**Hand-over after the customer visit: foldable camera quadcopter**

The customer sells hobby electronics to teenagers and first-time flyers. They want a small quadcopter with a camera that folds up and goes in a school bag. They plan 100,000 a year.

**Size and mass**
- Flying, with the rotors turning: no more than 280 mm across in either direction.
- Folded, propellers still on: within 190 × 145 × 55 mm.
- Ready to fly: no more than 180 g.

**Power**
- It must use the pack and charger they already stock: a single-cell pouch, 3.7 V, 1,200 mAh, 30 × 54 × 9 mm, with an XT30U plug on a lead. The pack comes out for charging.
- At least 10 minutes in hover, drawing no more than 20 W.

**Use**
- Indoors and outdoors in calm, dry air.
- It holds its height by itself and sends live 720p video to a phone. Control and video both use the 2.4 GHz band.
- The user sets the camera by hand, anywhere from level to at least 35° down.
- It opens and folds by hand without tools, with no more than 5 N at a rotor. It must not fold in flight.
- A light at each corner shows which way it points.
- Clip-on propeller guards will be sold separately; leave a place for one at each rotor.
- A broken propeller is changed with a small screwdriver.

**Rough handling**
- A hand pressing down with 20 N on any rotor station, or pushing an opened one with 20 N beyond its open position, must break nothing.
- If a rotor is blocked, all motors stop within 0.5 s.

## Design

**What ten minutes from this pack allows**

The pack holds 3.7 V × 1.2 Ah = 4.4 Wh. I plan for 162 g, so each rotor hovers at 0.397 N. A 115 mm propeller sweeps 0.0104 m². The air then needs √(0.397 / (2 × 1.2 × 0.0104)) = 4 m/s, or 1.59 W ideal. At 60% efficiency that is 2.65 W at the shaft, or 4 mN m at 6,340 rpm.

The rotors stand 137 mm apart across and 128 mm lengthwise, which leaves 13 mm between the discs.

**Choices weighed**

| Question | Option | Result |
|---|---|---|
| Drive | 8.5 × 20 mm brushed motor (0.6 mN m/A, rated 2 A) directly on the 115 mm propeller | 4 / 0.6 = 6.7 A: far over its rating |
| | Same motor directly on a 65 mm propeller | about 4.7 W and 2.2 mN m, so 3.9 A: still over |
| | **Same motor geared 5:1 to 115 mm** | 1.6 A in hover |
| Folding | One pair of arms stacked over the other | a pod is 29 mm high; 48 + 29 = 77 mm breaks the 55 mm limit |
| | **Front arms fold back and rear arms forward, on one level** | 48 mm high |
| Holding an arm | Friction at the hinge | 0.11 N m at 3.5 mm radius and friction 0.3 needs 105 N of clamping, which plastic loses by creep |
| | **Spring that clicks into notches** | only 3.4 N of standing force |

**Four arms that meet pod to pod**

Each hinge is 32 mm from its rotor, and the arm swings 120°. Folded, the pods' outer lugs end 1.8 mm apart, so the arms can hardly be longer. The blades must be kept parallel, at 45° to the body, while the arms fold. The packed size is then about 166 × 131 × 48 mm.

**Motor, gears and rotor shaft**

- Module 0.4 with 9 and 45 teeth puts the motor 10.8 mm from the rotor shaft. It stands shaft down in its own tower, under the blades.
- At 31,700 rpm the motor needs 31,700 / 16,000 + 1.6 × 0.4 = 2.6 V.
- Torque at the rotor is 0.6 × (A − 0.18) × 5 × 0.93. That gives 5.1 mN m at the rated 2 A and 7.9 at the 3 A limit.
- At half charge, full throttle takes 5.9 mN m at 7,700 rpm and should lift about 60 g a rotor, 1.5 times the planned mass in all. This is an estimate.
- The 2 mm shaft runs in two bronze bushes 14 mm apart. Lift pulls the wheel's hub against a washer under the lower bush.
- Each motor sheds about 1.4 W in hover. The can is bare inside the pod, and propeller wash passes it through slots and vents.

**A hinge that stops a hand**

The arm's eye turns on a 4.2 mm post of the lower shell. A boss of the upper shell continues the post, and a body screw runs through both.

20 N at 32 mm is 0.64 N m. A step in the arm butts on the end of the shoulder's wall, 5.1 mm from the axis, and presses along the wall with 126 N. Over the wall's thinnest section, 1.2 × 7.4 mm, that is 14 MPa. The post takes about 120 N. Held at both ends over 8.7 mm, with the screw clamping its joint, it sees 120 × 8.7 / 8 / 7.0 mm³ = 19 MPa.

The click spring should let go at about 0.11 N m, or 3.4 N at the rotor. The rotor's reaction is 8 mN m at most.

**Getting wires past a folding joint**

Two motor leads and two lamp leads run in the arm's channel. They pass the post on the side the arm folds to, so folding slackens them. The eye is cut back there and the floor is sunk, so nothing shears them. They end in four-pole plugs on the flight board.

**Pack, camera and radio**

The pack lies in a bay in the belly behind a snap-on cover. Two forks grip the plug pair. Its leads are long enough to draw it out of the hatch and part it there.

The camera barrel turns on two ears. An O-ring on each, squeezed 15%, holds the angle. A pin in the upper shell stops it at level and at 40° down.

The video board has its own aerial in the nose, and the control aerial lies in the tail. The flight board carries the barometer, under open-cell foam.

**Pieces, materials and processes**

At 100,000 a year, the shaped plastic pieces are injection moulded. Walls are mostly 1.2 to 1.5 mm, with draft, and the shells part at the seam.

| Pieces | Material | Process and what it asks |
|---|---|---|
| Upper and lower shell, button, camera housing and back, pod covers | ABS | moulded; snaps and windows are placed so that the two halves form them |
| Tail trim | ABS | moulded, six pegs heat-staked |
| Arms, two of each hand | ABS | moulded in two mirrored tools, open below |
| Propellers, two of each hand | PP | moulded; edges no thinner than 0.72 mm |
| Battery cover | acetal | moulded; the mould is cut about 2% over size for shrinkage, where ABS asks 0.5% |
| Pinion, wheel, hub sleeve, click spring | acetal | moulded; the gears' teeth and bores in one mould half, to run true; the sleeve's cross hole needs side pins |
| Lamp lens | PC, clear | moulded |
| Rotor shaft | stainless steel 304 | headed, knurled, cross-drilled, ground |
| Flight board | FR4 | etched, four layers |
| Barometer pad, two battery pads | foam | die cut, sticky on one side |

Bought: motors, bushes, washers, cross pins, O-rings, screws, connectors, switch, LEDs, camera module and video board.

**Assembly and repair**

1. Build each arm complete: bushes, motor, shaft, sleeve, lamp, pod cover. The rear ones get red lamps.
2. Stick the two battery pads to the roof of the pack's bay, then put the camera, video board and flight board in the lower shell.
3. Set the arms on their posts, plug them in and push on the click springs.
4. Add the button and upper shell, and drive eight screws from below.
5. Fit each propeller to a pod with as many dots as there are at one end of its hub, then the pack and its cover.

One axial screw releases a propeller. The hub also traps a cross pin; with that pushed out and the pod cover off, the shaft and wheel can be changed. For a motor the body must be opened too, because its leads plug into the flight board.

**Check against the brief**

| Target | Verdict |
|---|---|
| 280 mm flying | met: 252 × 243 mm over the discs |
| 190 × 145 × 55 mm folded | met: about 166 × 131 × 48 mm, blades set parallel |
| 180 g | planned at 162 g, about 2 g of it because the cover is acetal and not ABS; to be weighed |
| Stocked pack | fits when new: 0.2 mm at each side, 1.1 mm above. That it can give 9.6 A at full throttle isn't shown; the customer must say what its cell and protection board allow. A pouch is commonly given 10% of its thickness to swell with age, 0.9 mm, and a squeezed one can catch fire; 0.5 mm above it would be 0.4 mm short. The other 0.2 mm is for tolerances. Two strips of soft foam, 0.8 mm thick, keep the pack from knocking against the bay's roof. They lie over the pouch's ends, where it swells least; even 0.9 mm there would leave them 0.2 mm, a quarter of their thickness. The roof's height leaves 0.6 mm between it and the flight board, so the board carries its parts on top. How far this pack swells is to be tested |
| 20 W in hover | 5.38 A × 3.7 V = 19.9 W, about 0.3 W of it for the heavier cover; not met: the flyback diodes add about 0.5 W (4 × 1.6 A × 0.4 V, a fifth of the time), which makes 20.4 W. Save about 3 g; the sum also rests on the guessed 60%, so it is to be tested |
| 10 minutes | 4.44 Wh / 20.4 W = 13.1 min to empty; to be tested |
| Height hold, video | parts provided; to be tested, with both radios at work on 2.4 GHz |
| Camera, level to 35° down | met: 0 to 40°; whether the nose's edge shows in the picture at level is to be tested |
| Folding force up to 5 N, stays open | about 3.4 N estimated; to be tested |
| Lights that show which way it points | met: one under each arm, white at the nose and red at the tail, since four white ones wouldn't tell nose from tail; the yellow tail trim helps by day. The red ones have resistors to suit, and the arms are built in four kinds instead of two |
| Place for guards | met: a 1.4 mm ledge, 1.2 mm proud of each pod's outer end |
| Propeller change | met: one screw. A propeller of the wrong hand pushes down, so one dot or two at each end of the hub match the dots on the pod's outer end |
| 20 N downward | bar at the shoulder's edge, pressed 5 mm outside the rotor shaft: 20 × 33 × 4.5 / 133 = 22 MPa; the cut-back eye is to be tested |
| 20 N past open | 14 MPa in the shoulder's wall, 19 MPa in the post while its screw stays tight; the post with that clamping lost to creep must be worked out; to be tested |
| Blocked rotor, 0.5 s | not met: the controller cuts the current after 0.3 s, but without brakes the other rotors coast from hover for an estimated 0.8 s. The drive needs braking that stops them within the 0.2 s left, or an earlier cut as well. At low throttle a blocked motor can stay under the 3 A trip, which must be lower there; to be tested |
| 100,000 a year | the processes suit it; cavities and cycle times, for 200,000 arms of each hand, must be worked out |

Trade-offs, and what they leave open:
- Full throttle asks 5.9 mN m of a drive rated at 5.1, so it is for short bursts; the controller doesn't time them yet, and must. Lift also drops as the cell empties.
- The arm plugs carry 3 A a pole, exactly the motor limit.
- The gears run dry behind open vents, so sand and water can get in. Outdoor use isn't shown until the vents have a mesh or the gears pass a trial with sand.

One thing I don't accept is a battery cover in ABS. Its latch leg would bend to about 35 MPa, close to ABS's yield, and if it breaks in flight the pack can fall on someone. So the cover is moulded in acetal: about a quarter stiffer, the leg bends to some 44 MPa, but it yields near 65 MPa. Its life needs testing. It lets go at 7 × 1.25 = 8.8 N instead of 7 N, which a finger still manages. Acetal also shrinks more, about 1.6 mm over the 80.5 mm between the hatch's ends, where the cover has only 0.1 mm of play at each end. The first mouldings must show whether the mould needs correcting.

**To do next**

Besides the open points above, two trials of the acetal cover hold up the release:

1. Try the first mouldings in the hatch, and correct the mould if they bind or rattle.
2. Test the latch's life.

design.py (build123d, millimetres) builds the pieces and their assembly, and ends with product, the parts list, where each made piece names the folder of its shop programs. Its other words: bodies: what moves as one, the first standing still; joins: how the copies of a body hold; joints: a tree, each at 0 in the pose drawn; holds_by: the pair that keeps a setting, or hand, or load; flexible: thin and springy; stops: copies that meet at the end of a range; couples: gears, screws, belts and cables; cables: drawn only; order: each copy with the way it comes from, and how far; show: about six seconds of the product at work; set: formed after fitting; bends: pressed aside as the other moves; yearly: how many are made in a year; spec: the ratings, loads, sizes and flows of such a product; turn: leaves its place by turning; drives: what moves each axis; balances: it walks, flies, swims or balances. Part 1 of 3:

FILE: design.py
"""Folding camera quadcopter: a two-shell body, four click-hinged arms, four geared rotors."""
import math
from functools import cache

from build123d import *


# ---------------------------------------------------------------- layout (nose toward -y, feet on z = 0)
ROTOR_X, ROTOR_Y = 68.5, 64
ARM_ANGLE, ARM_LENGTH = 30, 32                  # off sideways; hinge to rotor
FOLD = 120                                      # the arms then lie along the body, pod to pod
BLADE_ANGLE = 29
HINGE_X = ROTOR_X - ARM_LENGTH * math.cos(math.radians(ARM_ANGLE))
HINGE_Y = ROTOR_Y - ARM_LENGTH * math.sin(math.radians(ARM_ANGLE))
SKIN, WALL = 1.45, 1.3                          # walls of the shells, and of the arms and shoulders
DRAFT, RIB_DRAFT, PLAY, LEAD_IN = 1.5, 0.7, 0.2, 0.3

# ---------------------------------------------------------------- upper shell; outlines are right halves of (x, y, corner radius)
SEAM, CREASE, BEVEL = 15.5, 25.3, 32            # joint of the shells; foot and lean of the bevel round the top
BODY = [(0, -64.2, 100), (17.6, -63.3, 2), (26, -52.2, 3), (26.3, -14.2, 2), (22, -8, 2), (22.2, 9, 6), (26.6, 26.5, 6), (22.5, 64.6, 5.5), (0, 66, 150)]
CROWN = ((-70, 28.3, 170), (-1, 32.3, 100), (68, 27.3, 100))        # sections of the back: y, height, radius across
DECK = ((-34, 26.1, 95), (22, 28.2, 95), (78, 23.6, 280))            # and of the lower deck round the tail
TOP, DECK_FROM, BLEND = 33, -7, 2
BUMPER, BUMPER_H = 0.3, 2.8                     # the band along the foot of the nose
SPINE, SPINE_Z, SPINE_LEAN = [(25.4, -25, 0), (14, 49.3, 1.5)], 25, 38
WELL, WELL_FLOOR = [(15.5, 27.5, 0), (18.3, 32, 1), (15.4, 55.7, 3)], 24
# shoulders, in the hinge's frame: x along the open arm, +y the side that it folds to
SHOULDER = [(4, 5.4, 0.3), (0, 7.1, 0.8), (-25, 9.4, 0)]
SHOULDER_LOW, SHOULDER_CEILING, SHOULDER_EDGE, SHOULDER_RIDGE = 13, 22.9, 23.3, 25.2
SHOULDER_PITCH, WINDOW_FROM, SILL_Z = 5, -14, 14.2
TRIM_T, TRIM_EDGE = 1.3, 0.35
TRIM = [(0, 56.5, 120), (15.6, 55.9, 3), (18.5, 32, 1), (16.4, 26.6, 1), (19.9, 7.5, 0.4), (25.8, 26.6, 5), (21.7, 63.8, 4.7), (0, 65.2, 150)]
TRIM_PEGS = [(-21.6, 29), (21.6, 29), (-20.4, 46), (20.4, 46), (-8, 60.5), (8, 60.5)]
PEG_D, STAKE_D, STAKE_LOW = 1.8, 3, 23.2        # the pegs are heat-staked inside the shell
BUTTON_Y, BUTTON_D, BUTTON_TAIL, BUTTON_RING = 11, 9.6, (3.4, 5.8), 3
BUTTON_SEAT, BUTTON_FLANGE, BUTTON_TRAVEL = 29.8, 12, 0.25
BUTTON_FLOAT, BUTTON_SOCKET = 0.4, 0.9          # it sits on the switch, clear of the shell, so that no tolerance holds it down

# ---------------------------------------------------------------- lower shell
BELLY_Z, LIP_H, LIP_INSET = 9.5, 1.5, SKIN + PLAY
FLOOR_Z = BELLY_Z + SKIN
CHIN_Y = -59.5
TUB = [(20.3, CHIN_Y, 1), (25.8, -52.2, 3), (26.1, -14.2, 2), (21.8, -8, 2), (22, 9, 6), (26.4, 26.5, 6), (22.3, 64.4, 5.3), (0, 65.8, 150)]
BELLY = [(19, CHIN_Y + 1.7, 1), (21.5, -52.2, 3), (23.3, -15.2, 2), (20.7, -8, 2), (20.8, 9, 6), (23.3, 26.5, 6), (20, 62, 5.3), (0, 63, 150)]
# the tub's inside at the seam and at the floor
TUB_MOUTH = [(18.4, CHIN_Y + 1.3, 1), (23.3, -51.3, 2), (23.6, -15, 2), (19.4, -8.8, 2), (19.5, 9.3, 6), (23.9, 26.7, 5), (20.1, 62, 4), (0, 63.3, 150)]
TUB_FLOOR = [(17.8, CHIN_Y + 2.6, 1), (20.5, -51.4, 2), (22.3, -15.6, 2), (19.2, -8.8, 2), (19.3, 9.3, 6), (22.3, 26.7, 5), (19, 61, 4), (0, 61.9, 150)]
CHIN_RIBS, CHIN_RIB_FROM, CHIN_RIB_PITCH = 8, 7.2, 1.15
FOOT_X, FOOT_Y, FOOT = 22, 39, (3.9, 3.4)
STUB_D, STUB_LOW, STUB_CORE = 3.7, 10.5, 1.3    # under each shoulder, at the root of the detent's peg
BODY_SCREWS = [(17.7, -56), (16.5, 58.3)]
POST_D, POST_TOP, POST_SEAT, POST_BORE, CHIN_POST_LOW = 5.3, 19.9, 13.3, 3.4, 9
BOSS_D, PILOT_D, CLEAR_D = 3.8, 1.35, 1.9       # for 1.7 mm thread-forming screws
PILOT_TOP, CHIN_PILOT_TOP = 23.9, 27            # the bosses are cored up to the skin
SMALL_BOSS_D, SMALL_PILOT_D, SMALL_CLEAR_D = 3.2, 1.1, 1.6      # for 1.4 mm ones
CELL, CELL_Y = (30, 54, 9), 4                   # 903052 pouch with its protection board
BAY_HALF, BAY_FRONT, BAY_END, BAY_ROOF, BAY_WALL = 16.8, -27.3, 31.5, 19.6, 1.2      # the roof leaves the pouch 0.9 mm to swell, and 0.2 for tolerances
BATTERY_PAD, BATTERY_PAD_OUT = (20, 4, 0.8), 23      # soft strips on the roof, over the pouch's ends, where it swells least
BAY_STOPS, BAY_GUIDES = (-14, -3.4, 0, 3.4, 14), (-12, 12)      # ribs that spread a crash over the pouch's end, and that centre it
FORK_X, FORK_T, FORK_LOW, FORK_TOP, FORK_BEAM = 6.3, 1.2, 14, 20.9, 17.5      # two forks grip the battery's plugs

# ---------------------------------------------------------------- battery cover
# Its flanges carry the cell to the tongues and the latch, and butt on both ends of the hatch. The latch's outer leg lets go at 8.8 N.
HATCH_END, COVER_T, COVER_LAP, COVER_PLAY = 53.4, 1.2, 1.6, 0.1
FLANGE_T, FLANGE_H = 1.15, 6.5
TONGUE_X, TONGUE_W, TONGUE_L, TONGUE_T = 8.5, 7, 2.2, 1.4
LATCH_W, LATCH_T, LATCH_TOP, LATCH_SPAN, LATCH_WALL, LATCH_LEAN, TAB_OUT = 10.4, 1.1, 21.5, 5.8, 2, 1, 0.6
BARB, BARB_Z = 1.1, FLOOR_Z + 0.45

# ---------------------------------------------------------------- hinge
PIN_D, PIN_PLAY, EYE_LOW = 4.2, 0.16, 17.3      # the eye turns on a post of the lower shell, which a boss of the upper one continues
EYE_REST, EYE_REST_ANGLE = (3.4, 1.3), 228      # a rib on the post carries the back of the eye when the rotor lifts
KEEL_D, KEEL_LOW = 5.7, 11.7                    # the boss round the screw's head, with a rib to the body
STOP_LEAN = 25                                  # a step in the open arm butts on the end of the shoulder's wall, and presses along it
FOLD_STOP, FOLD_STOP_H = (8.3, 13), 1.5         # a step in the ceiling, along the folded bar
# All leads pass the post on the folding side, so that folding slackens them. There the eye is cut back and the floor is sunk: nothing shears.
THROAT_X, SKIRT_Y = 2.2, -2.4
WIRE_WAY = [(-23, -3.5, 0), (0, -3.5, 0), (1.5, 0, 0), (1.5, 4.9, 0), (6, 4.9, 0), (6, 10.5, 0), (WINDOW_FROM, 10.5, 0), (WINDOW_FROM, 6, 0), (-10.8, 4.5, 0), (-10.8, 0.4, 0), (-23, 0.4, 0)]
# The detent is a tapered hairpin of 14 N/mm on a peg, squeezed between the eye and an abutment: 3.4 N seated, 12 N on the crest.
# It lets go at 0.11 N m, 3.4 N at the pod, and at 66 mN m without any friction; the rotor's reaction is 8 at most.
DETENT_ANGLE, DETENT_LOW, DETENT_H, DETENT_LEAD = 230, 16.6, 6, 0.7
NOTCH_DEPTH, OPEN_FLANK, FOLDED_FLANK, NOSE_LAND, PRELOAD = 0.6, 65, 40, 0.4, 0.38
DETENT_PEG, DETENT_PEG_D, DETENT_R = (6.7, -12.7), 3.4, 3.05      # x from the hinge through the detent's nose
LEAF_X, LEAF_T, ROOT_T, HEEL = 4.8, 1.35, 2.2, (9.8, -4.9)
ABUTMENT = [(HEEL[0], -3.9, 0), (HEEL[0], -6.1, 0), (12, -7.6, 0), (12.8, -6.3, 0), (11, -3.9, 0)]

# ---------------------------------------------------------------- arm and pod, about the rotor's axis: x outward
ARM_LOW, ARM_TOP, ARM_HALF = SEAM + PLAY / 2, SHOULDER_CEILING - PLAY / 2, 4.6
ARM_DRAFT = 1
CHANNEL_HALF, CHANNEL_TOP = 3.2, ARM_TOP - WALL
POD_R, POD_CORNER, POD_BACK = 12.8, (-15, 7.6), -18
POD_LOW, POD_RIM, PLATFORM, PLATFORM_R, POD_BLEND = 9.4, 26.7, 29, 3.9, 1
SPOKES, SPOKE_ANGLE = 8, 22
# The propeller's wash enters between the spokes, passes the bare can and leaves through the cover: angle, from, to, width
DECK_VENTS = [*[(turn, 4.5, 7.7, 1.9) for turn in (-90, -45, 0, 45, 90)], *[(turn, 7, 11, 3) for turn in (-135, 135)]]
COVER_VENTS, COVER_VENT = (-110, -66, -22, 22, 66, 110), (4.2, 9.2, 1.9)
LEDGE_R, LEDGE_OUT, LEDGE_T, LUG_OUT = 10.9, 14, 1.4, 15.1     # the guard clips on here
TIP_SCREW, ROOT_SCREW = 13, -18.8
TOWER_D, TOWER_TOP, TOWER_DOME, SLOT_W, SLOT_IN = 10.7, 35.7, 1.7, 2.8, 3
# The motor's leads leave its end cap, arch under the tower's roof and run down a duct, which clocks the can
LEAD_D, LEAD_ROOM, LEAD_ROOM_D, DUCT_HALF, DUCT_OUT = 0.8, 2.8, 7.2, 1.1, -16.2
MOTOR_BAND, MOTOR_RIBS = 2, (-125, 0, 125)
TUBE_D, TUBE_LOW, TUBE_BORE = 6.8, 12.5, 3.1    # each bush is trapped between a shoulder in it and the washer or the sleeve
POD_COVER_LOW, POD_FLOOR, LENS_T = 8, 9.1, 1.1
LAMP, LAMP_X = (3.5, 2.8, 1.9), -23.2           # PLCC-2 3528

# ---------------------------------------------------------------- drive
# 8520 motor, wound for 16,000 rpm/V (0.6 mN m/A), 0.4 ohm, 0.18 A free; 5:1 at 93%; 30 mohm in the supply and 80 in each branch.
# Hover at 162 g: 6,340 rpm, 4 mN m, 1.6 A, 1.4 W of heat. Full throttle at half charge: 7,700 rpm, 5.9 mN m, 2.3 A, 60 g a rotor.
MOTOR_KT, FREE_AMPS, RATED_AMPS, PEAK_AMPS, GEARING, TOP_RPM = 0.0006, 0.18, 2, 3, 0.93, 7700
MODULE, PINION_TEETH, GEAR_TEETH, SHIFT, BACKLASH = 0.4, 9, 45, 0.35, 0.1      # all the backlash comes off the wheel's teeth
MOTOR_X = -MODULE * (PINION_TEETH + GEAR_TEETH) / 2
MOTOR_D, MOTOR_L, MOTOR_Z, MOTOR_SHAFT_D, MOTOR_SHAFT_L = 8.5, 20, 11.8, 1, 5
PINION_Z, PINION_H, PINION_BORE = 8.6, 2.9, 0.97       # it is pressed on with the shaft backed up through the end cap
GUARD_D, GUARD_BORE, GUARD_LOW = 7.5, 5.5, 6.4  # a collar under the cover, round the pinion and the shaft's end
GEAR_Z, GEAR_H, GEAR_HUB_D, GEAR_HUB_H, GEAR_RIM_R = 9.45, 2, 4.6, 2.65, 7.2
SHAFT_D, SHAFT_FIT, SHAFT_TOP = 2, 0.03, 36.6
SHAFT_HEAD, SHAFT_SEAT = (3.2, 0.6), 2.1
BUSH_D, BUSH_H, WASHER_T = 4, 2.5, 0.3
GRIP = 0.06                                     # interference of metal on a knurl or on crush ribs
BUSH_RIBS, BUSH_RIB_W = 6, 0.2                  # they yield, so that the tube keeps no hoop strain to speak of
SLEEVE_LOW, SLEEVE_D, SPIGOT_D, SPIGOT_FLAT, SLEEVE_TOP = 29.2, 4, 3.6, 1.45, 43
CROSS_PIN, CROSS_PIN_Z = (1, 4), 34.8           # the hub traps it; with it out, sleeve, shaft, gear and motor come off

# ---------------------------------------------------------------- propeller
PROP_R, HUB_LOW, HUB_TOP, HUB_D, HUB_OVAL = 57.5, 33.2, 47.5, 5.5, (11.6, 7.4)
HUB_WEB, HUB_RECESS, HUB_EDGE = 1.3, 3.5, 0.5
MARK_D, MARK_H, MARK_PITCH, HUB_MARK_X, POD_MARK_X = 1, 0.4, 1.8, 3.6, 10      # dots, sunk in the hub and raised on the pod, match propeller and arm
# radius; leading edge y, z; trailing edge y, z; camber; thickness
BLADE = [(2.5, 3, 46.6, -2.2, 43, 0.2, 1.6), (8, 5.4, 46.8, -4.7, 41.7, 0.6, 1.4), (13.5, 7.1, 46.9, -8, 39.9, 1.1, 1.3), (19, 7.8, 46.9, -9.9, 38.7, 1.4, 1.2),
         (24.5, 7.7, 46.9, -9.2, 39.2, 1.4, 1.15), (30, 7.1, 46.8, -8.1, 40.3, 1.2, 1.1), (35.5, 6.4, 46.6, -7.1, 41.3, 1, 1.1), (41, 5.7, 46.4, -6.1, 42.3, 0.8, 1.1),
         (46.5, 5, 46.2, -5.1, 43.2, 0.6, 1.05), (52, 4.3, 46, -4.1, 44, 0.45, 1), (57.6, 3.6, 45.8, -3.1, 44.7, 0.3, 0.95)]
BLADE_LEAST, BLADE_EDGE, TIP_R = 0.72, 0.5, 4.4     # the aerofoil thins to the least wall, and runs out in a round edge

# ---------------------------------------------------------------- camera
CAMERA_AT, CAMERA_TILT, CAMERA_D, CAMERA_L, CAMERA_WALL = (0, -59.2, 10.6), 22, 12.2, 10.5, 1.1
LENS_D = 6.4
CAMERA_LOWEST = 40                              # it is tipped by hand from level to this
STOP_PIN_D, STOP_FIN = 1.8, (4.6, 1.4, 3.2)     # a pin of the upper shell meets the barrel at level, and a fin on it at the lowest
STOP_RIB, STOP_RIB_CLEAR = 0.9, 0.4             # a rib ties the pin to the nose's wall, and ends above the pin's tip
MODULE_SQUARE, MODULE_L = 6.5, 7.5              # ribs in the housing hold the sensor's base square
# It turns on two ears; an O-ring on each is squeezed 15% between its cheek and the cradle
EAR_D, EAR_OUT, EAR_AT, CHEEK_D, CHEEK_X, RING_CORD = 2.5, 9, 8.5, 3.9, 6.2, 1
CRADLE_IN, CRADLE_T = CHEEK_X + 0.85 * RING_CORD, 1.5
EAR_Y = CAMERA_AT[1] + EAR_AT * math.cos(math.radians(CAMERA_TILT))
EAR_Z = CAMERA_AT[2] + EAR_AT * math.sin(math.radians(CAMERA_TILT))

# ---------------------------------------------------------------- electronics
WIFI, WIFI_Y, WIFI_Z, WIFI_SCREW_X = (32, 16, 0.8), -37.5, 15, 13.6
BOARD_Z, BOARD_T = 21.4, 1
BOARD_TOP = BOARD_Z + BOARD_T
BOARD = [(17.5, -27, 1), (17.5, -23, 1), (21.5, -23, 2), (21.5, -17, 2), (17.5, -17, 1), (17.5, 19, 1), (21.5, 19, 2), (21.5, 25, 2), (16, 25, 1), (12.7, 28.3, 1), (12.7, 46.6, 1.5)]
BOARD_SCREWS = [(19, -20), (19, 22)]
ARM_SOCKETS, ARM_PITCH = [(10.6, -21.8), (6.7, 21)], 1.5        # Molex Pico-Lock, four poles, 3 A; front and rear
WIFI_SOCKET = (0, -23.6)                        # JST SH, four poles
LEAD_X, LEAD_PAD_Y, LEAD_HOLE_Y, LEAD_HOLE_D = (-8.2, -3.4), 44.6, 35, 2       # the supply lead is threaded through the board before it is soldered
POWER_PLUG_Y, POWER_PLUG, POWER_PITCH = 44.4, (20.4, 10.2, 5.2), 5      # XT30U pair, mated; it comes out of the hatch on its lead
AERIAL = (7, 44.5)                              # the pad that the wire is soldered to
BAROMETER, BAROMETER_PAD = (-12.5, 1), (6, 6, 3)
PLUG_GRIP = 0.04
SWITCH_H, PLUNGER_D, PLUNGER_TOP = 3.5, 2.5, BOARD_TOP + 5

ON_END = (Align.CENTER, Align.CENTER, Align.MIN)
HINGE = Pos(HINGE_X, -HINGE_Y) * Rot(0, 0, -ARM_ANGLE)      # front right; the others are its mirror images
DETENT = Rot(0, 0, DETENT_ANGLE)                            # in the hinge's frame
CAMERA = Pos(CAMERA_AT) * Rot(CAMERA_TILT - 90, 0, 0)       # z runs from the lens backward


# ================================================================ shapes that several pieces share
def tan(degrees):
    return math.tan(math.radians(degrees))


def polar(r, degrees):
    return r * math.cos(math.radians(degrees)), r * math.sin(math.radians(degrees))


def pairs(places):
    return [(side * x, y) for x, y in places for side in (-1, 1)]


def both_sides(half):
    return half + [(-x, y, r) for x, y, r in half[::-1] if x]


def outline(corners, z, inset=0.0):
    """A level face inside an anticlockwise polygon of (x, y, corner radius)."""
    points = []
    for before, here, after in zip(corners[-1:] + corners, corners, corners[1:] + corners):
        a, b = ((Vector(q[:2]) - Vector(p[:2])).normalized() for p, q in ((before, here), (here, after)))
        points.append(Vector(here[:2]) + Vector(-a.Y - b.Y, a.X + b.X) * (inset / (1 + a.dot(b))))
    with BuildSketch() as sketch:
        Polygon(*points, align=None)
        for point, corner in zip(points, corners):
            if corner[2]:
                fillet(sketch.vertices().sort_by_distance(point)[0], corner[2])
    return sketch.face().moved(Location((0, 0, z)))


def ruled(*faces):
    with BuildPart() as solid:
        loft(faces, ruled=True)
    return solid.part


def prism(corners, z0, z1, draft=0.0, inset=0.0):
    """The outline at z0, narrowing by its draft toward z1."""
    return ruled(outline(corners, z0, inset), outline(corners, z1, inset + abs(z1 - z0) * tan(draft)))


def block(x0, x1, y0, y1, z0, z1, draft=0.0):
    (x0, x1), (y0, y1) = sorted((x0, x1)), sorted((y0, y1))
    return prism([(x0, y0, 0), (x1, y0, 0), (x1, y1, 0), (x0, y1, 0)], z0, z1, draft)


def turned(*profile):
    """A solid of revolution about z through (radius, z) points."""
    with BuildPart() as solid:
        with BuildSketch(Plane.XZ):
            Polygon(*profile, align=None)
        revolve(axis=Axis.Z)
    return solid.part


def pin(d, z0, z1, draft=RIB_DRAFT, at=(0, 0)):
    """A boss or core pin of diameter d at z0, narrowing toward z1."""
    return turned((0, z0), (d / 2, z0), (d / 2 - abs(z1 - z0) * tan(draft), z1), (0, z1)).moved(Location(at))


def lead_in(d, z, inward, at=(0, 0)):
    """The chamfer at the mouth of a hole that runs up (inward = 1) or down (-1) from z."""
    return turned((0, z), (d / 2 + LEAD_IN, z), (d / 2 - LEAD_IN, z + 2 * inward * LEAD_IN), (0, z + 2 * inward * LEAD_IN)).moved(Location(at))


def dots(count, x, z0, z1):
    """The mark of a hand: one dot for A, two for B."""
    return [pin(MARK_D, z0, z1, DRAFT, (x, (2 * k + 1 - count) * MARK_PITCH / 2)) for k in range(count)]


def rod(d, plane, start, end):
    """A round bar along the normal of a plane."""
    return pin(d, start, end, 0).moved(plane.location)


def upright(profile, half):
    """A (y, z) outline, drawn out to both sides along x."""
    with BuildPart() as solid:
        with BuildSketch(Plane.YZ):
            Polygon(*profile, align=None)
        extrude(amount=half, both=True)
    return solid.part


def vent(turn, start, end, width, z0, z1):
    """A radial slot, narrowing toward z1."""
    r = 0.35 * width
    return prism([(start, -width / 2, r), (end, -width / 2, r), (end, width / 2, r), (start, width / 2, r)], z0, z1, DRAFT).rotate(Axis.Z, turn)


def sector(r, start, end, z0, z1):
    return prism([(0, 0, 0), *[(*polar(r, start + (end - start) * k / 3), 0) for k in range(4)]], z0, z1)


def four(shape):
    """A feature drawn in the hinge's frame, at all four shoulders."""
    right = shape.moved(HINGE)
    front = [right, right.mirror(Plane.YZ)]
    return front + [one.mirror(Plane.XZ) for one in front]


@cache
def under(sections, drop=0.0):
    """All that lies under a doubly curved back, lowered by drop."""
    half = 40
    with BuildPart() as solid:
        for y, height, radius in sections:
            z, sag = height - drop, half ** 2 / (2 * (radius - drop))
            with BuildSketch(Plane.XZ.offset(-y)):
                with BuildLine():
                    Bezier((-half, z - sag), (0, z + sag), (half, z - sag))
                    Polyline((half, z - sag), (half, 0), (-half, 0), (-half, z - sag))
                make_face()
        loft()
    return solid.part


@cache
def canopy(t=0.0):
    """The body above the seam, t under its skin."""
    body, spine, well = (both_sides(half) for half in (BODY, SPINE, WELL))
    knee, top = CREASE - t * tan(BEVEL / 2), TOP
    lean = t + (knee - SEAM) * tan(DRAFT)
    ridge = prism(spine, WELL_FLOOR - 2, top + 2, SPINE_LEAN, t / math.cos(math.radians(SPINE_LEAN)) - (SPINE_Z - WELL_FLOOR + 2) * tan(SPINE_LEAN))
    with BuildPart() as hollow:
        add(block(-35, 35, DECK_FROM - t, 67.5, CREASE - 5, top + 1))
        add(under(DECK, t), mode=Mode.SUBTRACT)
        add(prism(well, top + 1, WELL_FLOOR - t, DRAFT, -t - 0.15))
        add(ridge, mode=Mode.SUBTRACT)
    with BuildPart() as form:
        add(ruled(outline(body, SEAM - t, t), outline(body, knee, lean), outline(body, top, lean + (top - knee) * tan(BEVEL))))
        add(under(CROWN, t), mode=Mode.INTERSECT)
        if not t:
            fillet(form.faces().sort_by(Axis.Z)[-1].edges(), BLEND)
        add(hollow.part, mode=Mode.SUBTRACT)
    return form.part


def shoulder_plan():
    return SHOULDER + [(x, -y, r) for x, y, r in SHOULDER[::-1]]


@cache
def shoulder_top():
    """The upper part of a shoulder: bevelled, with a shallow ridge."""
    lean = (SHOULDER_EDGE - SEAM) * tan(DRAFT)
    with BuildPart() as form:
        add(ruled(outline(shoulder_plan(), SEAM), outline(shoulder_plan(), SHOULDER_EDGE, lean), outline(shoulder_plan(), SHOULDER_EDGE + 2.2, lean + 1.5)))
        with BuildSketch(Plane.YZ):
            Polygon((-12, 0), (12, 0), (12, SHOULDER_RIDGE - 12 * tan(SHOULDER_PITCH)), (0, SHOULDER_RIDGE), (-12, SHOULDER_RIDGE - 12 * tan(SHOULDER_PITCH)), align=None)
        extrude(amount=30, both=True, mode=Mode.INTERSECT)
    return form.part


def detent_peg():
    return tuple((DETENT * Pos(DETENT_PEG)).position)[:2]


def on_stop(y):
    """A point of the face where the open arm meets the shoulder's wall."""
    return SHOULDER[0][0] - (ARM_HALF + y) * tan(STOP_LEAN), y


@cache
def shoulder_room():
    """The room in a shoulder, with the window that the arm swings through. The closed side's wall hooks round the eye, and its end stops the open arm."""
    def plan(z, grow):
        corners = [on_stop(-2.4), on_stop(-ARM_HALF - 0.1 - grow), (8, -ARM_HALF - 0.1 - grow), (8, 10.5), (WINDOW_FROM - grow, 10.5), (WINDOW_FROM - grow, 7 + grow),
                   (-24 - grow, 7.9 + grow), (-24 - grow, -7.9 - grow), (-3 + grow, -6 - grow), (grow, -4 - grow)]
        return outline([(*at, 0) for at in corners], z)
    lean = (SHOULDER_CEILING - SEAM + 1) * tan(ARM_DRAFT)
    near, far = (tuple((Rot(0, 0, FOLD) * Pos(along, ARM_HALF)).position)[:2] for along in FOLD_STOP)
    stop = [near, far, (WINDOW_FROM - 0.5, far[1]), (WINDOW_FROM - 0.5, 6.8), (near[0] - 2, near[1] + 0.1)]
    with BuildPart() as room:
        add(ruled(plan(SEAM - 1, lean), plan(SHOULDER_CEILING, 0)))
        add(pin(2 * ARM_HALF + 0.3, SHOULDER_CEILING, SEAM - 1, -RIB_DRAFT))
        add(prism([(*at, 0) for at in stop], SHOULDER_CEILING + 0.1, SHOULDER_CEILING - FOLD_STOP_H, ARM_DRAFT), mode=Mode.SUBTRACT)
    return room.part


@cache
def shoulder_hollows():
    """What is sunk into a shoulder's floor: the wires' way and the window's sill."""
    return four(prism(WIRE_WAY, SILL_Z, SEAM + LIP_H + 1, -ARM_DRAFT))


def bar_plan(z, half):
    """An arm's bar about the hinge: round at the eye, with the step that stops it."""
    end = ARM_LENGTH + POD_BACK + 2
    lever, facing = Vector(on_stop(0)).dot(Vector(polar(1, STOP_LEAN))), STOP_LEAN
    root = polar(half, facing - math.degrees(math.acos(lever / half)))
    with BuildSketch() as plan:
        with BuildLine():
            ThreePointArc((0, half), (-half, 0), root)
            Polyline(root, on_stop(-half), (end, -half), (end, half), (0, half))
        make_face()
    return plan.face().moved(Location((0, 0, z)))


def vee(tip, out):
    """The flanks of the detent's nose, or of its notch, from the land at x = tip to x = out."""
    land = NOSE_LAND / 2
    return [(out, land + (out - tip) / tan(FOLDED_FLANK)), (tip, land), (tip, -land), (out, -land - (out - tip) / tan(OPEN_FLANK))]


def button_plan(z, grow=0.0):
    with BuildSketch(Plane.XY.offset(z)) as plan:
        Circle(BUTTON_D / 2 + grow)
        Rectangle(BUTTON_TAIL[0] + 2 * grow, BUTTON_TAIL[1] + grow, align=(Align.CENTER, Align.MIN))
    return plan.sketch


@cache
def tub_room(grow=0.0):
    return ruled(outline(both_sides(TUB_FLOOR), FLOOR_Z - grow, -grow), outline(both_sides(TUB_MOUTH), SEAM, -grow), outline(both_sides(TUB_MOUTH), SEAM + LIP_H + 1, -grow))


def bay_room():
    return block(-BAY_HALF, BAY_HALF, BAY_FRONT, BAY_END, BELLY_Z - 0.5, BAY_ROOF, RIB_DRAFT)


def camera_slot():
    half = CAMERA_D / 2 + 0.35
    return block(-half, half, CHIN_Y - 6, EAR_Y + CAMERA_D / 2, SEAM + LIP_H + 1, BELLY_Z - 1, RIB_DRAFT)


def screw_wells():
    """Where the screws that close the body go in from below."""
    return pairs([(HINGE_X, -HINGE_Y), (HINGE_X, HINGE_Y)]) + pairs(BODY_SCREWS)


def screw_well(at):
    mouth = POST_BORE / 2 + POST_SEAT * tan(0.5)
    return turned((0, 0), (mouth, 0), (POST_BORE / 2, POST_SEAT), (CLEAR_D / 2 - 0.03, POST_SEAT), (CLEAR_D / 2 + 0.05, POST_TOP), (0, POST_TOP)).moved(Location(at))


def pod_plan(z, inset=0.0):
    """A drum, drawn out toward the arm round the motor."""
    r, (x, y) = POD_R - inset, (POD_CORNER[0] + 0.8 * inset, POD_CORNER[1] - 0.85 * inset)
    touch = math.degrees(math.atan2(y, x) - math.acos(r / math.hypot(x, y)))
    with BuildSketch() as plan:
        with BuildLine():
            ThreePointArc(polar(r, -touch), (r, 0), polar(r, touch))
            Line(polar(r, touch), (x, y))
            ThreePointArc((x, y), (POD_BACK + inset, 0), (x, -y))
            Line((x, -y), polar(r, -touch))
        make_face()
        fillet(plan.vertices().group_by(Axis.X)[0], 1.5)
    return plan.face().moved(Location((0, 0, z)))


@cache
def pod_room(grow=0.0):
    lean = (POD_RIM - POD_LOW) * tan(ARM_DRAFT)
    return ruled(pod_plan(POD_LOW - 1, WALL - 0.1 - grow), pod_plan(POD_RIM - WALL + grow, WALL - 0.1 + lean - grow))


@cache
def motor_seat():
    """The bore that grips the can, by a band at its top and three crush ribs, and the room and the duct for its leads."""
    top, r = MOTOR_Z + MOTOR_L, (MOTOR_D - GRIP) / 2
    band, low = top - MOTOR_BAND, TUBE_LOW - 1
    rib = lambda z, half: outline([(r, 0.1, 0), (r, -0.1, 0), (r + 0.5, -half, 0), (r + 0.5, half, 0)], z)
    with BuildPart() as seat:
        add(turned((0, low), (r + (band - low) * tan(ARM_DRAFT), low), (r, band), (r, top), (0, top)))
        add([ruled(rib(low, 0.4), rib(POD_RIM, 2)).rotate(Axis.Z, turn) for turn in MOTOR_RIBS], mode=Mode.SUBTRACT)
        add(lead_in(MOTOR_D, TUBE_LOW, 1))
        add(pin(LEAD_ROOM_D, top - 1, top + LEAD_ROOM, DRAFT))
        add(block(DUCT_OUT - MOTOR_X - 0.1, -2, -DUCT_HALF - 0.1, DUCT_HALF + 0.1, POD_RIM - WALL - 1, top + LEAD_ROOM, RIB_DRAFT))
    return seat.part.moved(Location((MOTOR_X, 0)))


def bush_seat(z):
    """A clear bore with narrow crush ribs."""
    r = (BUSH_D - GRIP) / 2
    rib = prism([(r, BUSH_RIB_W / 2, 0), (r, -BUSH_RIB_W / 2, 0), (r + 0.2, -BUSH_RIB_W / 2 - 0.2, 0), (r + 0.2, BUSH_RIB_W / 2 + 0.2, 0)], z - 1, z + BUSH_H + 1)
    with BuildPart() as seat:
        add(pin(BUSH_D + 0.08, z, z + BUSH_H, 0))
        with PolarLocations(0, BUSH_RIBS):
            add(rib, mode=Mode.SUBTRACT)
    return seat.part


def blade_section(row, surface):
    """The control points of a blade's section from edge to edge: surface 1 is its back, -1 its face, 0 its mean line. It is thickest ahead of the middle."""
    x, y0, z0, y1, z1, camber, thick = row
    front, rear, high = Vector(x, y0, z0), Vector(x, y1, z1), thick * math.hypot(1, (z0 - z1) / (y0 - y1))
    along = (rear - front).normalized() * BLADE_EDGE
    front, rear, least = front + along, rear - along, BLADE_LEAST * high / thick
    mean = [front + (rear - front) * (k / 3) + Vector(0, 0, 4 / 3 * camber * (0 < k < 3)) for k in range(4)]
    return [at + Vector(0, 0, surface * t / 2) for at, t in zip(mean, (least, 1.45 * high, 0.75 * high, least))]


def blade_pair(section, rows):
    blade = Solid.make_loft([section(row) for row in rows])
    return blade, blade.rotate(Axis.Z, 180)


@cache
def below_blades():
    """All that lies under the blades' mean surface."""
    def section(row):
        a, second, _, c = blade_section(row, 0)
        b = second * 1.5 - a * 0.5
        e = 0.16
        front, rear = (a * (1 - s) ** 2 + b * (2 * s * (1 - s)) + c * s ** 2 for s in (-e, 1 + e))
        middle = (a + c) * (-e * (1 + e)) + b * (1 + 2 * e * (1 + e))
        rim = [rear, Vector(a.X, -25, rear.Z), Vector(a.X, -25, 10), Vector(a.X, 25, 10), Vector(a.X, 25, front.Z), front]
        return Wire([Edge.make_bezier(front, middle, rear), *(Edge.make_line(p, q) for p, q in zip(rim, rim[1:]))])
    return blade_pair(section, BLADE)


def teeth(count, shift, thinned=0.0):
    """An involute spur outline with a tooth on +x."""
    pitch = MODULE * count / 2
    base, root, tip = pitch * math.cos(math.radians(20)), pitch + MODULE * (shift - 1.25), pitch + MODULE * (shift + 1)
    involute = lambda angle: math.tan(angle) - angle
    half = lambda r: math.degrees((MODULE * (math.pi / 2 + 2 * shift * tan(20)) - thinned) / (2 * pitch) + involute(math.radians(20)) - involute(math.acos(min(base / r, 1))))
    start = max(base, root)
    radii = (start, (2 * start + tip) / 3, tip)
    step = 360 / count
    with BuildLine() as tooth:
        for side in (-1, 1):
            ThreePointArc(*(polar(r, side * half(r)) for r in radii))
            if root < base:
                Line(polar(root, side * half(root)), polar(base, side * half(base)))
        ThreePointArc(*(polar(tip, side * half(tip)) for side in (-1, 0, 1)))
        ThreePointArc(polar(root, half(root)), polar(root, step / 2), polar(root, step - half(root)))
    return Face(Wire([edge.rotate(Axis.Z, k * step) for k in range(count) for edge in tooth.edges()]))


# ================================================================ body
def make_upper_shell():
    with BuildPart() as shoulders:
        add(four(shoulder_top()))
        add(prism(both_sides(BODY), SEAM - 1, TOP, 0, 0.6), mode=Mode.SUBTRACT)
    with BuildPart() as inside:
        add([pin(BOSS_D, POST_TOP, TOP, -RIB_DRAFT, at) for at in pairs(BODY_SCREWS)])
        add([pin(1.8, EAR_Z + EAR_D / 2 + 0.05, TOP, -RIB_DRAFT, at) for at in pairs([(CRADLE_IN + 1.05, EAR_Y)])])      # these keep the camera in its cradles
        fin_tip = Vector(-STOP_FIN[1] / 2, CAMERA_D / 2 + STOP_FIN[2]).rotate(Axis.Z, CAMERA_LOWEST)
        stop_y, stop_low = EAR_Y + fin_tip.X - STOP_PIN_D / 2 - 0.03, EAR_Z + CAMERA_D / 2 - 0.09
        add(pin(STOP_PIN_D, stop_low, TOP, -RIB_DRAFT, (0, stop_y)))      # and this ends its tilt both ways
        add(block(-STOP_RIB / 2, STOP_RIB / 2, BODY[0][1], stop_y, stop_low + STOP_RIB_CLEAR, TOP, -RIB_DRAFT))
        add(pin(BUTTON_FLANGE + 1.6, BUTTON_SEAT, TOP, 0, (0, BUTTON_Y)))
        add(canopy(SKIN / 2), mode=Mode.INTERSECT)
    r = PIN_D / 2
    boss = turned((0, POST_TOP), (r - 0.45, POST_TOP), (r, POST_TOP + 0.7), (r, SHOULDER_CEILING + 0.5), (0, SHOULDER_CEILING + 0.5))
    with BuildPart() as shell:
        add(canopy())
        add(shoulders.part)
        nose = both_sides(BODY[:2] + [(24.5, -54.2, 0), (20, -53, 0)])
        add(ruled(outline(nose, SEAM, -BUMPER), outline(nose, SEAM + BUMPER_H - 0.7, 0.05 - BUMPER), outline(nose, SEAM + BUMPER_H, 0.3)))
        add(canopy(SKIN), mode=Mode.SUBTRACT)
        add(four(shoulder_room()), mode=Mode.SUBTRACT)
        add(inside.part)
        add(four(boss))
        add([pin(PILOT_D + 0.05, POST_TOP, CHIN_PILOT_TOP if y == BODY_SCREWS[0][1] else PILOT_TOP, 0.5, (x, y)) for x, y in screw_wells()], mode=Mode.SUBTRACT)
        add([lead_in(PILOT_D, POST_TOP, 1, at) for at in screw_wells()], mode=Mode.SUBTRACT)
        add([pin(PEG_D + 0.15, STAKE_LOW - 0.5, TOP, 0, at) for at in TRIM_PEGS], mode=Mode.SUBTRACT)
        with BuildSketch(Plane.XY.offset(BUTTON_SEAT - 1)):
            with Locations((0, BUTTON_Y)):
                add(button_plan(0, 0.35))
        extrude(amount=5, mode=Mode.SUBTRACT)
    return shell.part


def make_lower_shell():
    with BuildPart() as plate:
        add(ruled(outline(shoulder_plan(), SHOULDER_LOW, 0.8), outline(shoulder_plan(), SEAM - 0.6, 0.05), outline(shoulder_plan(), SEAM)))
        add(pin(STUB_D, SHOULDER_LOW + 0.3, STUB_LOW, DRAFT, detent_peg()))
        add(pin(KEEL_D, SHOULDER_LOW + 0.3, KEEL_LOW, DRAFT))
        add(block(-22, 0, -0.6, 0.6, SHOULDER_LOW + 0.3, KEEL_LOW + 0.1, DRAFT))
    with BuildPart() as hinge:
        r, peg, top = PIN_D / 2, DETENT_PEG_D / 2, DETENT_LOW + DETENT_H
        add(turned((0, SILL_Z - 0.3), (r + 0.4, SILL_Z - 0.3), (r + 0.4, SILL_Z), (r + 0.07, SILL_Z + 0.4), (r + 0.01, POST_TOP - LEAD_IN), (r - LEAD_IN, POST_TOP), (0, POST_TOP)))
        add(turned((0, SEAM - 0.5), (peg + 0.6, SEAM - 0.5), (peg + 0.55, DETENT_LOW), (peg + 0.03, DETENT_LOW), (peg - 0.03, top - LEAD_IN), (peg - LEAD_IN, top), (0, top)).moved(Location(detent_peg())))
        add(block(1, EYE_REST[0], -EYE_REST[1] / 2, EYE_REST[1] / 2, SILL_Z - 0.3, EYE_LOW - PLAY / 2, ARM_DRAFT).rotate(Axis.Z, EYE_REST_ANGLE))
        add(ruled(outline(ABUTMENT, SEAM - 0.5, -0.04), outline(ABUTMENT, top - 2, 0.02), outline(ABUTMENT, top - 1, 0.5)).moved(DETENT))
    with BuildPart() as fork:
        front, back, seat = POWER_PLUG_Y - (POWER_PLUG[2] - 2 * PLUG_GRIP) / 2, POWER_PLUG_Y + (POWER_PLUG[2] - 2 * PLUG_GRIP) / 2, BELLY_Z + POWER_PLUG[1] + 0.1
        add(upright([(BAY_END + 0.5, FORK_BEAM), (front - 1.4, FORK_BEAM), (front - 1.3, FORK_LOW), (front - 0.5, FORK_LOW), (front, FORK_LOW + 1), (front, FORK_LOW + 3), (front + 0.03, seat), (back - 0.03, seat),
                     (back, FORK_LOW + 3), (back, FORK_LOW + 1), (back + 0.5, FORK_LOW), (back + 1.3, FORK_LOW), (back + 1.4, FORK_TOP), (BAY_END + 3, FORK_TOP), (BAY_END + 0.5, BAY_ROOF + 0.6)], FORK_T))
        add(block(-FORK_T / 2, FORK_T / 2, BAY_END, HATCH_END, FORK_TOP, FORK_LOW, RIB_DRAFT), mode=Mode.INTERSECT)
    with BuildPart() as bay:
        add(block(-BAY_HALF - BAY_WALL - 0.1, BAY_HALF + BAY_WALL + 0.1, BAY_FRONT - BAY_WALL - 0.1, BAY_END + BAY_WALL + 0.1, BELLY_Z + 0.2, BAY_ROOF + BAY_WALL, RIB_DRAFT))
        for x in (-TONGUE_X, TONGUE_X):             # the cover's tongues reach through here
            add(block(x - TONGUE_W / 2 - 0.5, x + TONGUE_W / 2 + 0.5, BAY_FRONT - 3, BAY_FRONT + 0.4, BAY_ROOF + 2, BELLY_Z, RIB_DRAFT), mode=Mode.SUBTRACT)
        for start, end in ((FORK_X + 2, BAY_HALF + 3), (1 - CELL[0] / 2, -BAY_HALF - 3)):       # and its flanges and the battery's lead here
            add(block(start, end, BAY_END - 0.4, BAY_END + 3, BAY_ROOF + 2, BELLY_Z, RIB_DRAFT), mode=Mode.SUBTRACT)
    def foot(x, y):
        return prism([(x + a * FOOT[0] / 2, y + b * FOOT[1] / 2, 0.6) for a, b in ((-1, -1), (1, -1), (1, 1), (-1, 1))], 0, SEAM - 0.5, -1.2)

    def chin_rib(x):
        rib = lambda y, z: outline([(x - 0.5, y + 0.1, 0), (x - 0.2, y - 0.45, 0), (x + 0.2, y - 0.45, 0), (x + 0.5, y + 0.1, 0)], z)
        return ruled(rib(BELLY[0][1], BELLY_Z), rib(CHIN_Y + 0.03, SEAM - 1), rib(CHIN_Y, SEAM))

    def post(x, y):
        low = CHIN_POST_LOW if y < 0 else BELLY_Z + 0.3
        return turned((0, low), (POST_D / 2 + math.copysign(SEAM - low, y) * tan(0.6), low), (POST_D / 2, SEAM), (POST_D / 2 - 0.1, POST_TOP), (0, POST_TOP)).moved(Location((x, y)))

    with BuildPart() as cradle:
        top, lean = EAR_Z + 2.9, (EAR_Z - FLOOR_Z + 0.5) * tan(RIB_DRAFT)
        plan = [(CRADLE_IN + x, EAR_Y + y, 0) for x, y in ((0, -3), (CRADLE_T, -3), (CRADLE_T, 3), (0, 3))]
        add(ruled(outline(plan, FLOOR_Z - 0.5, -lean), outline(plan, top - 0.8, 0.03), outline(plan, top, 0.4)))
        add([block(CRADLE_IN + 1, EAR_OUT + 2, EAR_Y + side * 1.7, EAR_Y + side * 2.8, FLOOR_Z - 0.5, EAR_Z, RIB_DRAFT) for side in (-1, 1)])
        r = EAR_D / 2 + 0.03
        add([rod(2 * r, Plane.YZ.shift_origin((0, EAR_Y, EAR_Z)), 0, EAR_OUT + 3), block(0, EAR_OUT + 3, EAR_Y - r, EAR_Y + r, EAR_Z, top + 1, -DRAFT)], mode=Mode.SUBTRACT)
    wifi_screws = pairs([(WIFI_SCREW_X, WIFI_Y)])
    with BuildPart() as shell:
        add(ruled(outline(both_sides(BELLY), BELLY_Z), outline(both_sides(TUB), SEAM - 1, 0.03), outline(both_sides(TUB), SEAM)))
        add([prism(both_sides(BODY), SEAM, SEAM + LIP_H, 0, LIP_INSET), *four(plate.part)])
        add([foot(*at) for at in pairs([(FOOT_X, -FOOT_Y), (FOOT_X, FOOT_Y)])] + [chin_rib(side * (CHIN_RIB_FROM + k * CHIN_RIB_PITCH)) for side in (-1, 1) for k in range(CHIN_RIBS)])
        add([tub_room(), block(-BAY_HALF, BAY_HALF, BAY_END - 1, HATCH_END, BELLY_Z - 1, FLOOR_Z + 1)], mode=Mode.SUBTRACT)
        add(shoulder_hollows(), mode=Mode.SUBTRACT)
        add([bay.part, cradle.part, cradle.part.mirror(Plane.YZ), *four(hinge.part), *(pin(SMALL_BOSS_D + 0.2, FLOOR_Z - 0.5, WIFI_Z, RIB_DRAFT, at) for at in wifi_screws)])
        add([pin(BOSS_D + 0.9, FLOOR_Z - 0.5, BOARD_Z, RIB_DRAFT, at) for at in pairs(BOARD_SCREWS)] + [post(*at) for at in pairs(BODY_SCREWS)])
        add([bay_room(), camera_slot(), *(screw_well(at) for at in screw_wells()),
             *(pin(PILOT_D + 0.05, BOARD_Z, BOARD_Z - 8, 0.5, at) for at in pairs(BOARD_SCREWS)),
             *(lead_in(PILOT_D, BOARD_Z, -1, at) for at in pairs(BOARD_SCREWS)),
             *(pin(SMALL_PILOT_D + 0.05, WIFI_Z, FLOOR_Z, 0.5, at) for at in wifi_screws),
             *four(pin(STUB_CORE, STUB_LOW, SEAM, DRAFT, detent_peg()))], mode=Mode.SUBTRACT)
        add([block(x - 0.6, x + 0.6, BAY_FRONT - 0.5, CELL_Y - CELL[1] / 2 - PLAY, BAY_ROOF + 0.5, FLOOR_Z + 1, RIB_DRAFT) for x in BAY_STOPS])
        add([block(side * (CELL[0] / 2 + PLAY), side * (BAY_HALF + 0.5), y - 0.5, y + 0.5, BAY_ROOF + 0.5, BELLY_Z + FLANGE_H + 0.4, RIB_DRAFT) for y in BAY_GUIDES for side in (-1, 1)])
        add([fork.part.moved(Location((x, 0))) for x in (-FORK_X, FORK_X)])
    return shell.part


def trim_with_pegs(end):
    with BuildPart() as pegs:
        for x, y in TRIM_PEGS:
            add(turned((0, end), (PEG_D / 2 - 0.3, end), (PEG_D / 2, end + 0.4), (PEG_D / 2, TOP), (0, TOP)).moved(Location((x, y))))
        add(under(DECK, -TRIM_T / 2), mode=Mode.INTERSECT)
    with BuildPart() as trim:
        add(prism(TRIM + [(-x, y, r) for x, y, r in TRIM[-2:0:-1]], STAKE_LOW - 1, TOP))
        add(under(DECK, -TRIM_T), mode=Mode.INTERSECT)
        fillet(trim.faces().sort_by(Axis.Z)[-1].edges(), TRIM_EDGE)
        add(under(DECK), mode=Mode.SUBTRACT)
        add(pegs.part)
    return trim.part


def make_tail_trim():
    with BuildPart() as heads:
        for x, y in TRIM_PEGS:
            add(turned((0, STAKE_LOW), (STAKE_D / 2 - 0.3, STAKE_LOW), (STAKE_D / 2, STAKE_LOW + 0.3), (STAKE_D / 2, TOP), (0, TOP)).moved(Location((x, y))))
        add(under(DECK, SKIN), mode=Mode.INTERSECT)
    with BuildPart() as trim:
        add(trim_with_pegs(STAKE_LOW + 0.05))
        add(heads.part)
    return trim.part


def make_power_button():
    flange, socket = BUTTON_SEAT - BUTTON_FLOAT, PLUNGER_TOP - BUTTON_SOCKET
    with BuildPart() as ring:
        add(turned((BUTTON_RING - 0.3, BUTTON_SEAT), (BUTTON_RING + 0.3, BUTTON_SEAT), (BUTTON_RING + 0.4, TOP), (BUTTON_RING - 0.4, TOP)))
        add([under(CROWN, 0.15).moved(Location((0, -BUTTON_Y, 0))), block(-1.4, 1.4, -5, 0, BUTTON_SEAT, TOP)], mode=Mode.SUBTRACT)
    with BuildPart() as button:
        with BuildSketch(Plane.XY.offset(flange)):
            add(button_plan(0))
        extrude(amount=4)
        add(under(CROWN, -0.1).moved(Location((0, -BUTTON_Y, 0))), mode=Mode.INTERSECT)
        add(pin(BUTTON_FLANGE, flange - 1.2, flange, 0))
        add(pin(BUTTON_D - 2.2, flange - 1.2, BUTTON_SEAT + 1, 2), mode=Mode.SUBTRACT)
        add(pin(PLUNGER_D + 2.5, BUTTON_SEAT + 1.2, socket, 1))
        add([pin(PLUNGER_D + PLAY, socket, PLUNGER_TOP, 0), pin(PLUNGER_D - 0.9, PLUNGER_TOP, BUTTON_SEAT + 0.4, 1)], mode=Mode.SUBTRACT)
        add(block(-0.4, 0.4, -4, -0.5, BUTTON_SEAT + 2, TOP), mode=Mode.SUBTRACT)      # the stroke of the power symbol, in the ring's gap
        add(ring.part, mode=Mode.SUBTRACT)
    return button.part


def latch_profile():
    """The cover's latch, as (y, z): a stiff wall, and the leg that hangs from it with its barb and its finger tab."""
    low, out = BELLY_Z - COVER_T, HATCH_END - COVER_PLAY
    y0, roof, tab = out - LATCH_SPAN, LATCH_TOP - LATCH_WALL, BELLY_Z - COVER_T - TAB_OUT
    return [(y0, low), (y0 + LATCH_WALL, low), (y0 + LATCH_WALL + 0.2, roof), (out - LATCH_T - LATCH_LEAN, roof), (out - LATCH_T, FLOOR_Z), (out - LATCH_T, tab), (out, tab),
            (out, BARB_Z), (out + BARB, BARB_Z), (out + BARB, BARB_Z + 0.5), (out - 0.5, BARB_Z + 3.8), (out - LATCH_LEAN - 0.1, LATCH_TOP), (y0 + 0.2, LATCH_TOP)]


def latch_width():
    return block(-LATCH_W / 2, LATCH_W / 2, HATCH_END - 10, HATCH_END + 5, BELLY_Z - COVER_T - TAB_OUT, LATCH_TOP + 1, ARM_DRAFT)


def make_battery_cover():
    low, half, side_x = BELLY_Z - COVER_T, BAY_HALF + COVER_LAP, BAY_HALF - PLAY - FLANGE_T / 2
    front, end, root, top = BAY_FRONT + COVER_PLAY, HATCH_END - COVER_PLAY, HATCH_END - COVER_PLAY - LATCH_SPAN, BELLY_Z + FLANGE_H
    with BuildPart() as latch:
        add(upright(latch_profile(), LATCH_W))
        add(latch_width(), mode=Mode.INTERSECT)
    with BuildPart() as flange:
        add(upright([(front, low + 0.6), (end, low + 0.6), (end, FLOOR_Z), (end - 1, FLOOR_Z + 1.5), (BAY_END - 2, top), (front + 14, top), (front + 1, FLOOR_Z + 1.5), (front, FLOOR_Z)], FLANGE_T))
        add(block(-FLANGE_T / 2 - 0.05, FLANGE_T / 2 + 0.05, front - 1, end + 1, low, top, 0.5), mode=Mode.INTERSECT)
    with BuildPart() as cover:
        add(prism(both_sides([(half, front - 0.05, 1.5), (half, HATCH_END + COVER_LAP, 3)]), low, BELLY_Z))
        chamfer(cover.faces().sort_by(Axis.Z)[0].edges(), 0.4)
        add(block(-LATCH_W / 2 - 1.2, LATCH_W / 2 + 1.2, root + LATCH_WALL, HATCH_END + 5, low - 1, BELLY_Z + 1), mode=Mode.SUBTRACT)
        add(latch.part)
        add(block(-side_x, side_x, root + 0.15, root + LATCH_WALL - 0.15, BELLY_Z - 0.3, FLOOR_Z + 2, RIB_DRAFT))      # ties the latch to the flanges
        for side in (-1, 1):
            x, under_tongue = side * TONGUE_X, FLOOR_Z + PLAY
            add(flange.part.moved(Location((side * side_x, 0))))
            add(block(x - TONGUE_W / 2, x + TONGUE_W / 2, front, front + TONGUE_T, BELLY_Z - 0.3, under_tongue + TONGUE_T))
            add(block(x - TONGUE_W / 2, x + TONGUE_W / 2, BAY_FRONT - TONGUE_L, front + TONGUE_T, under_tongue, under_tongue + TONGUE_T))
        add(block(-side_x, side_x, front + 0.1, front + TONGUE_T - 0.1, BELLY_Z - 0.3, FLOOR_Z + 0.6))      # and the tongues
    return cover.part

# ================================================================ arms
def bar_blend():
    """The hollow blend between the bar and the pod's back, on top and down both sides."""
    (x, y), r = POD_CORNER, POD_BLEND
    radius = ((x - POD_BACK) ** 2 + y ** 2) / (2 * (x - POD_BACK))
    centre, lean = POD_BACK + radius, (ARM_TOP - ARM_LOW) * tan(ARM_DRAFT)

    def sides(z, inset):
        half, reach = ARM_HALF - inset + r, radius - inset + r
        hub = Vector(centre - math.sqrt(reach ** 2 - half ** 2), half)
        inward = (Vector(centre, 0) - hub).normalized()
        arc = [hub + way.normalized() * r for way in (Vector(0, -1), Vector(0, -1) + inward, inward)]
        with BuildSketch() as plan:
            with BuildLine():
                ThreePointArc(*arc)
                Polyline(arc[2], arc[2] + inward * 0.5, (arc[2].X, ARM_HALF - 0.8), (hub.X, ARM_HALF - 0.8), arc[0])
            make_face()
        return plan.face().moved(Location((0, 0, z)))

    with BuildPart() as blend:
        with BuildSketch(Plane.XZ):
            with BuildLine():
                RadiusArc((radius + r, ARM_TOP), (radius - 0.05, ARM_TOP + r), 1.05 * r)
                Polyline((radius - 0.05, ARM_TOP + r), (radius - 0.5, ARM_TOP + r), (radius - 0.5, ARM_TOP), (radius + r, ARM_TOP))
            make_face()
        revolve(axis=Axis.Z)
        add(block(-radius - 2, 0, 0.05 - ARM_HALF, ARM_HALF - 0.05, ARM_TOP, POD_RIM, DRAFT), mode=Mode.INTERSECT)
    side = ruled(sides(ARM_TOP, 0.02), sides(ARM_LOW, lean + 0.02))
    return [blend.part.moved(Location((centre, 0))), side, side.mirror(Plane.XZ)]
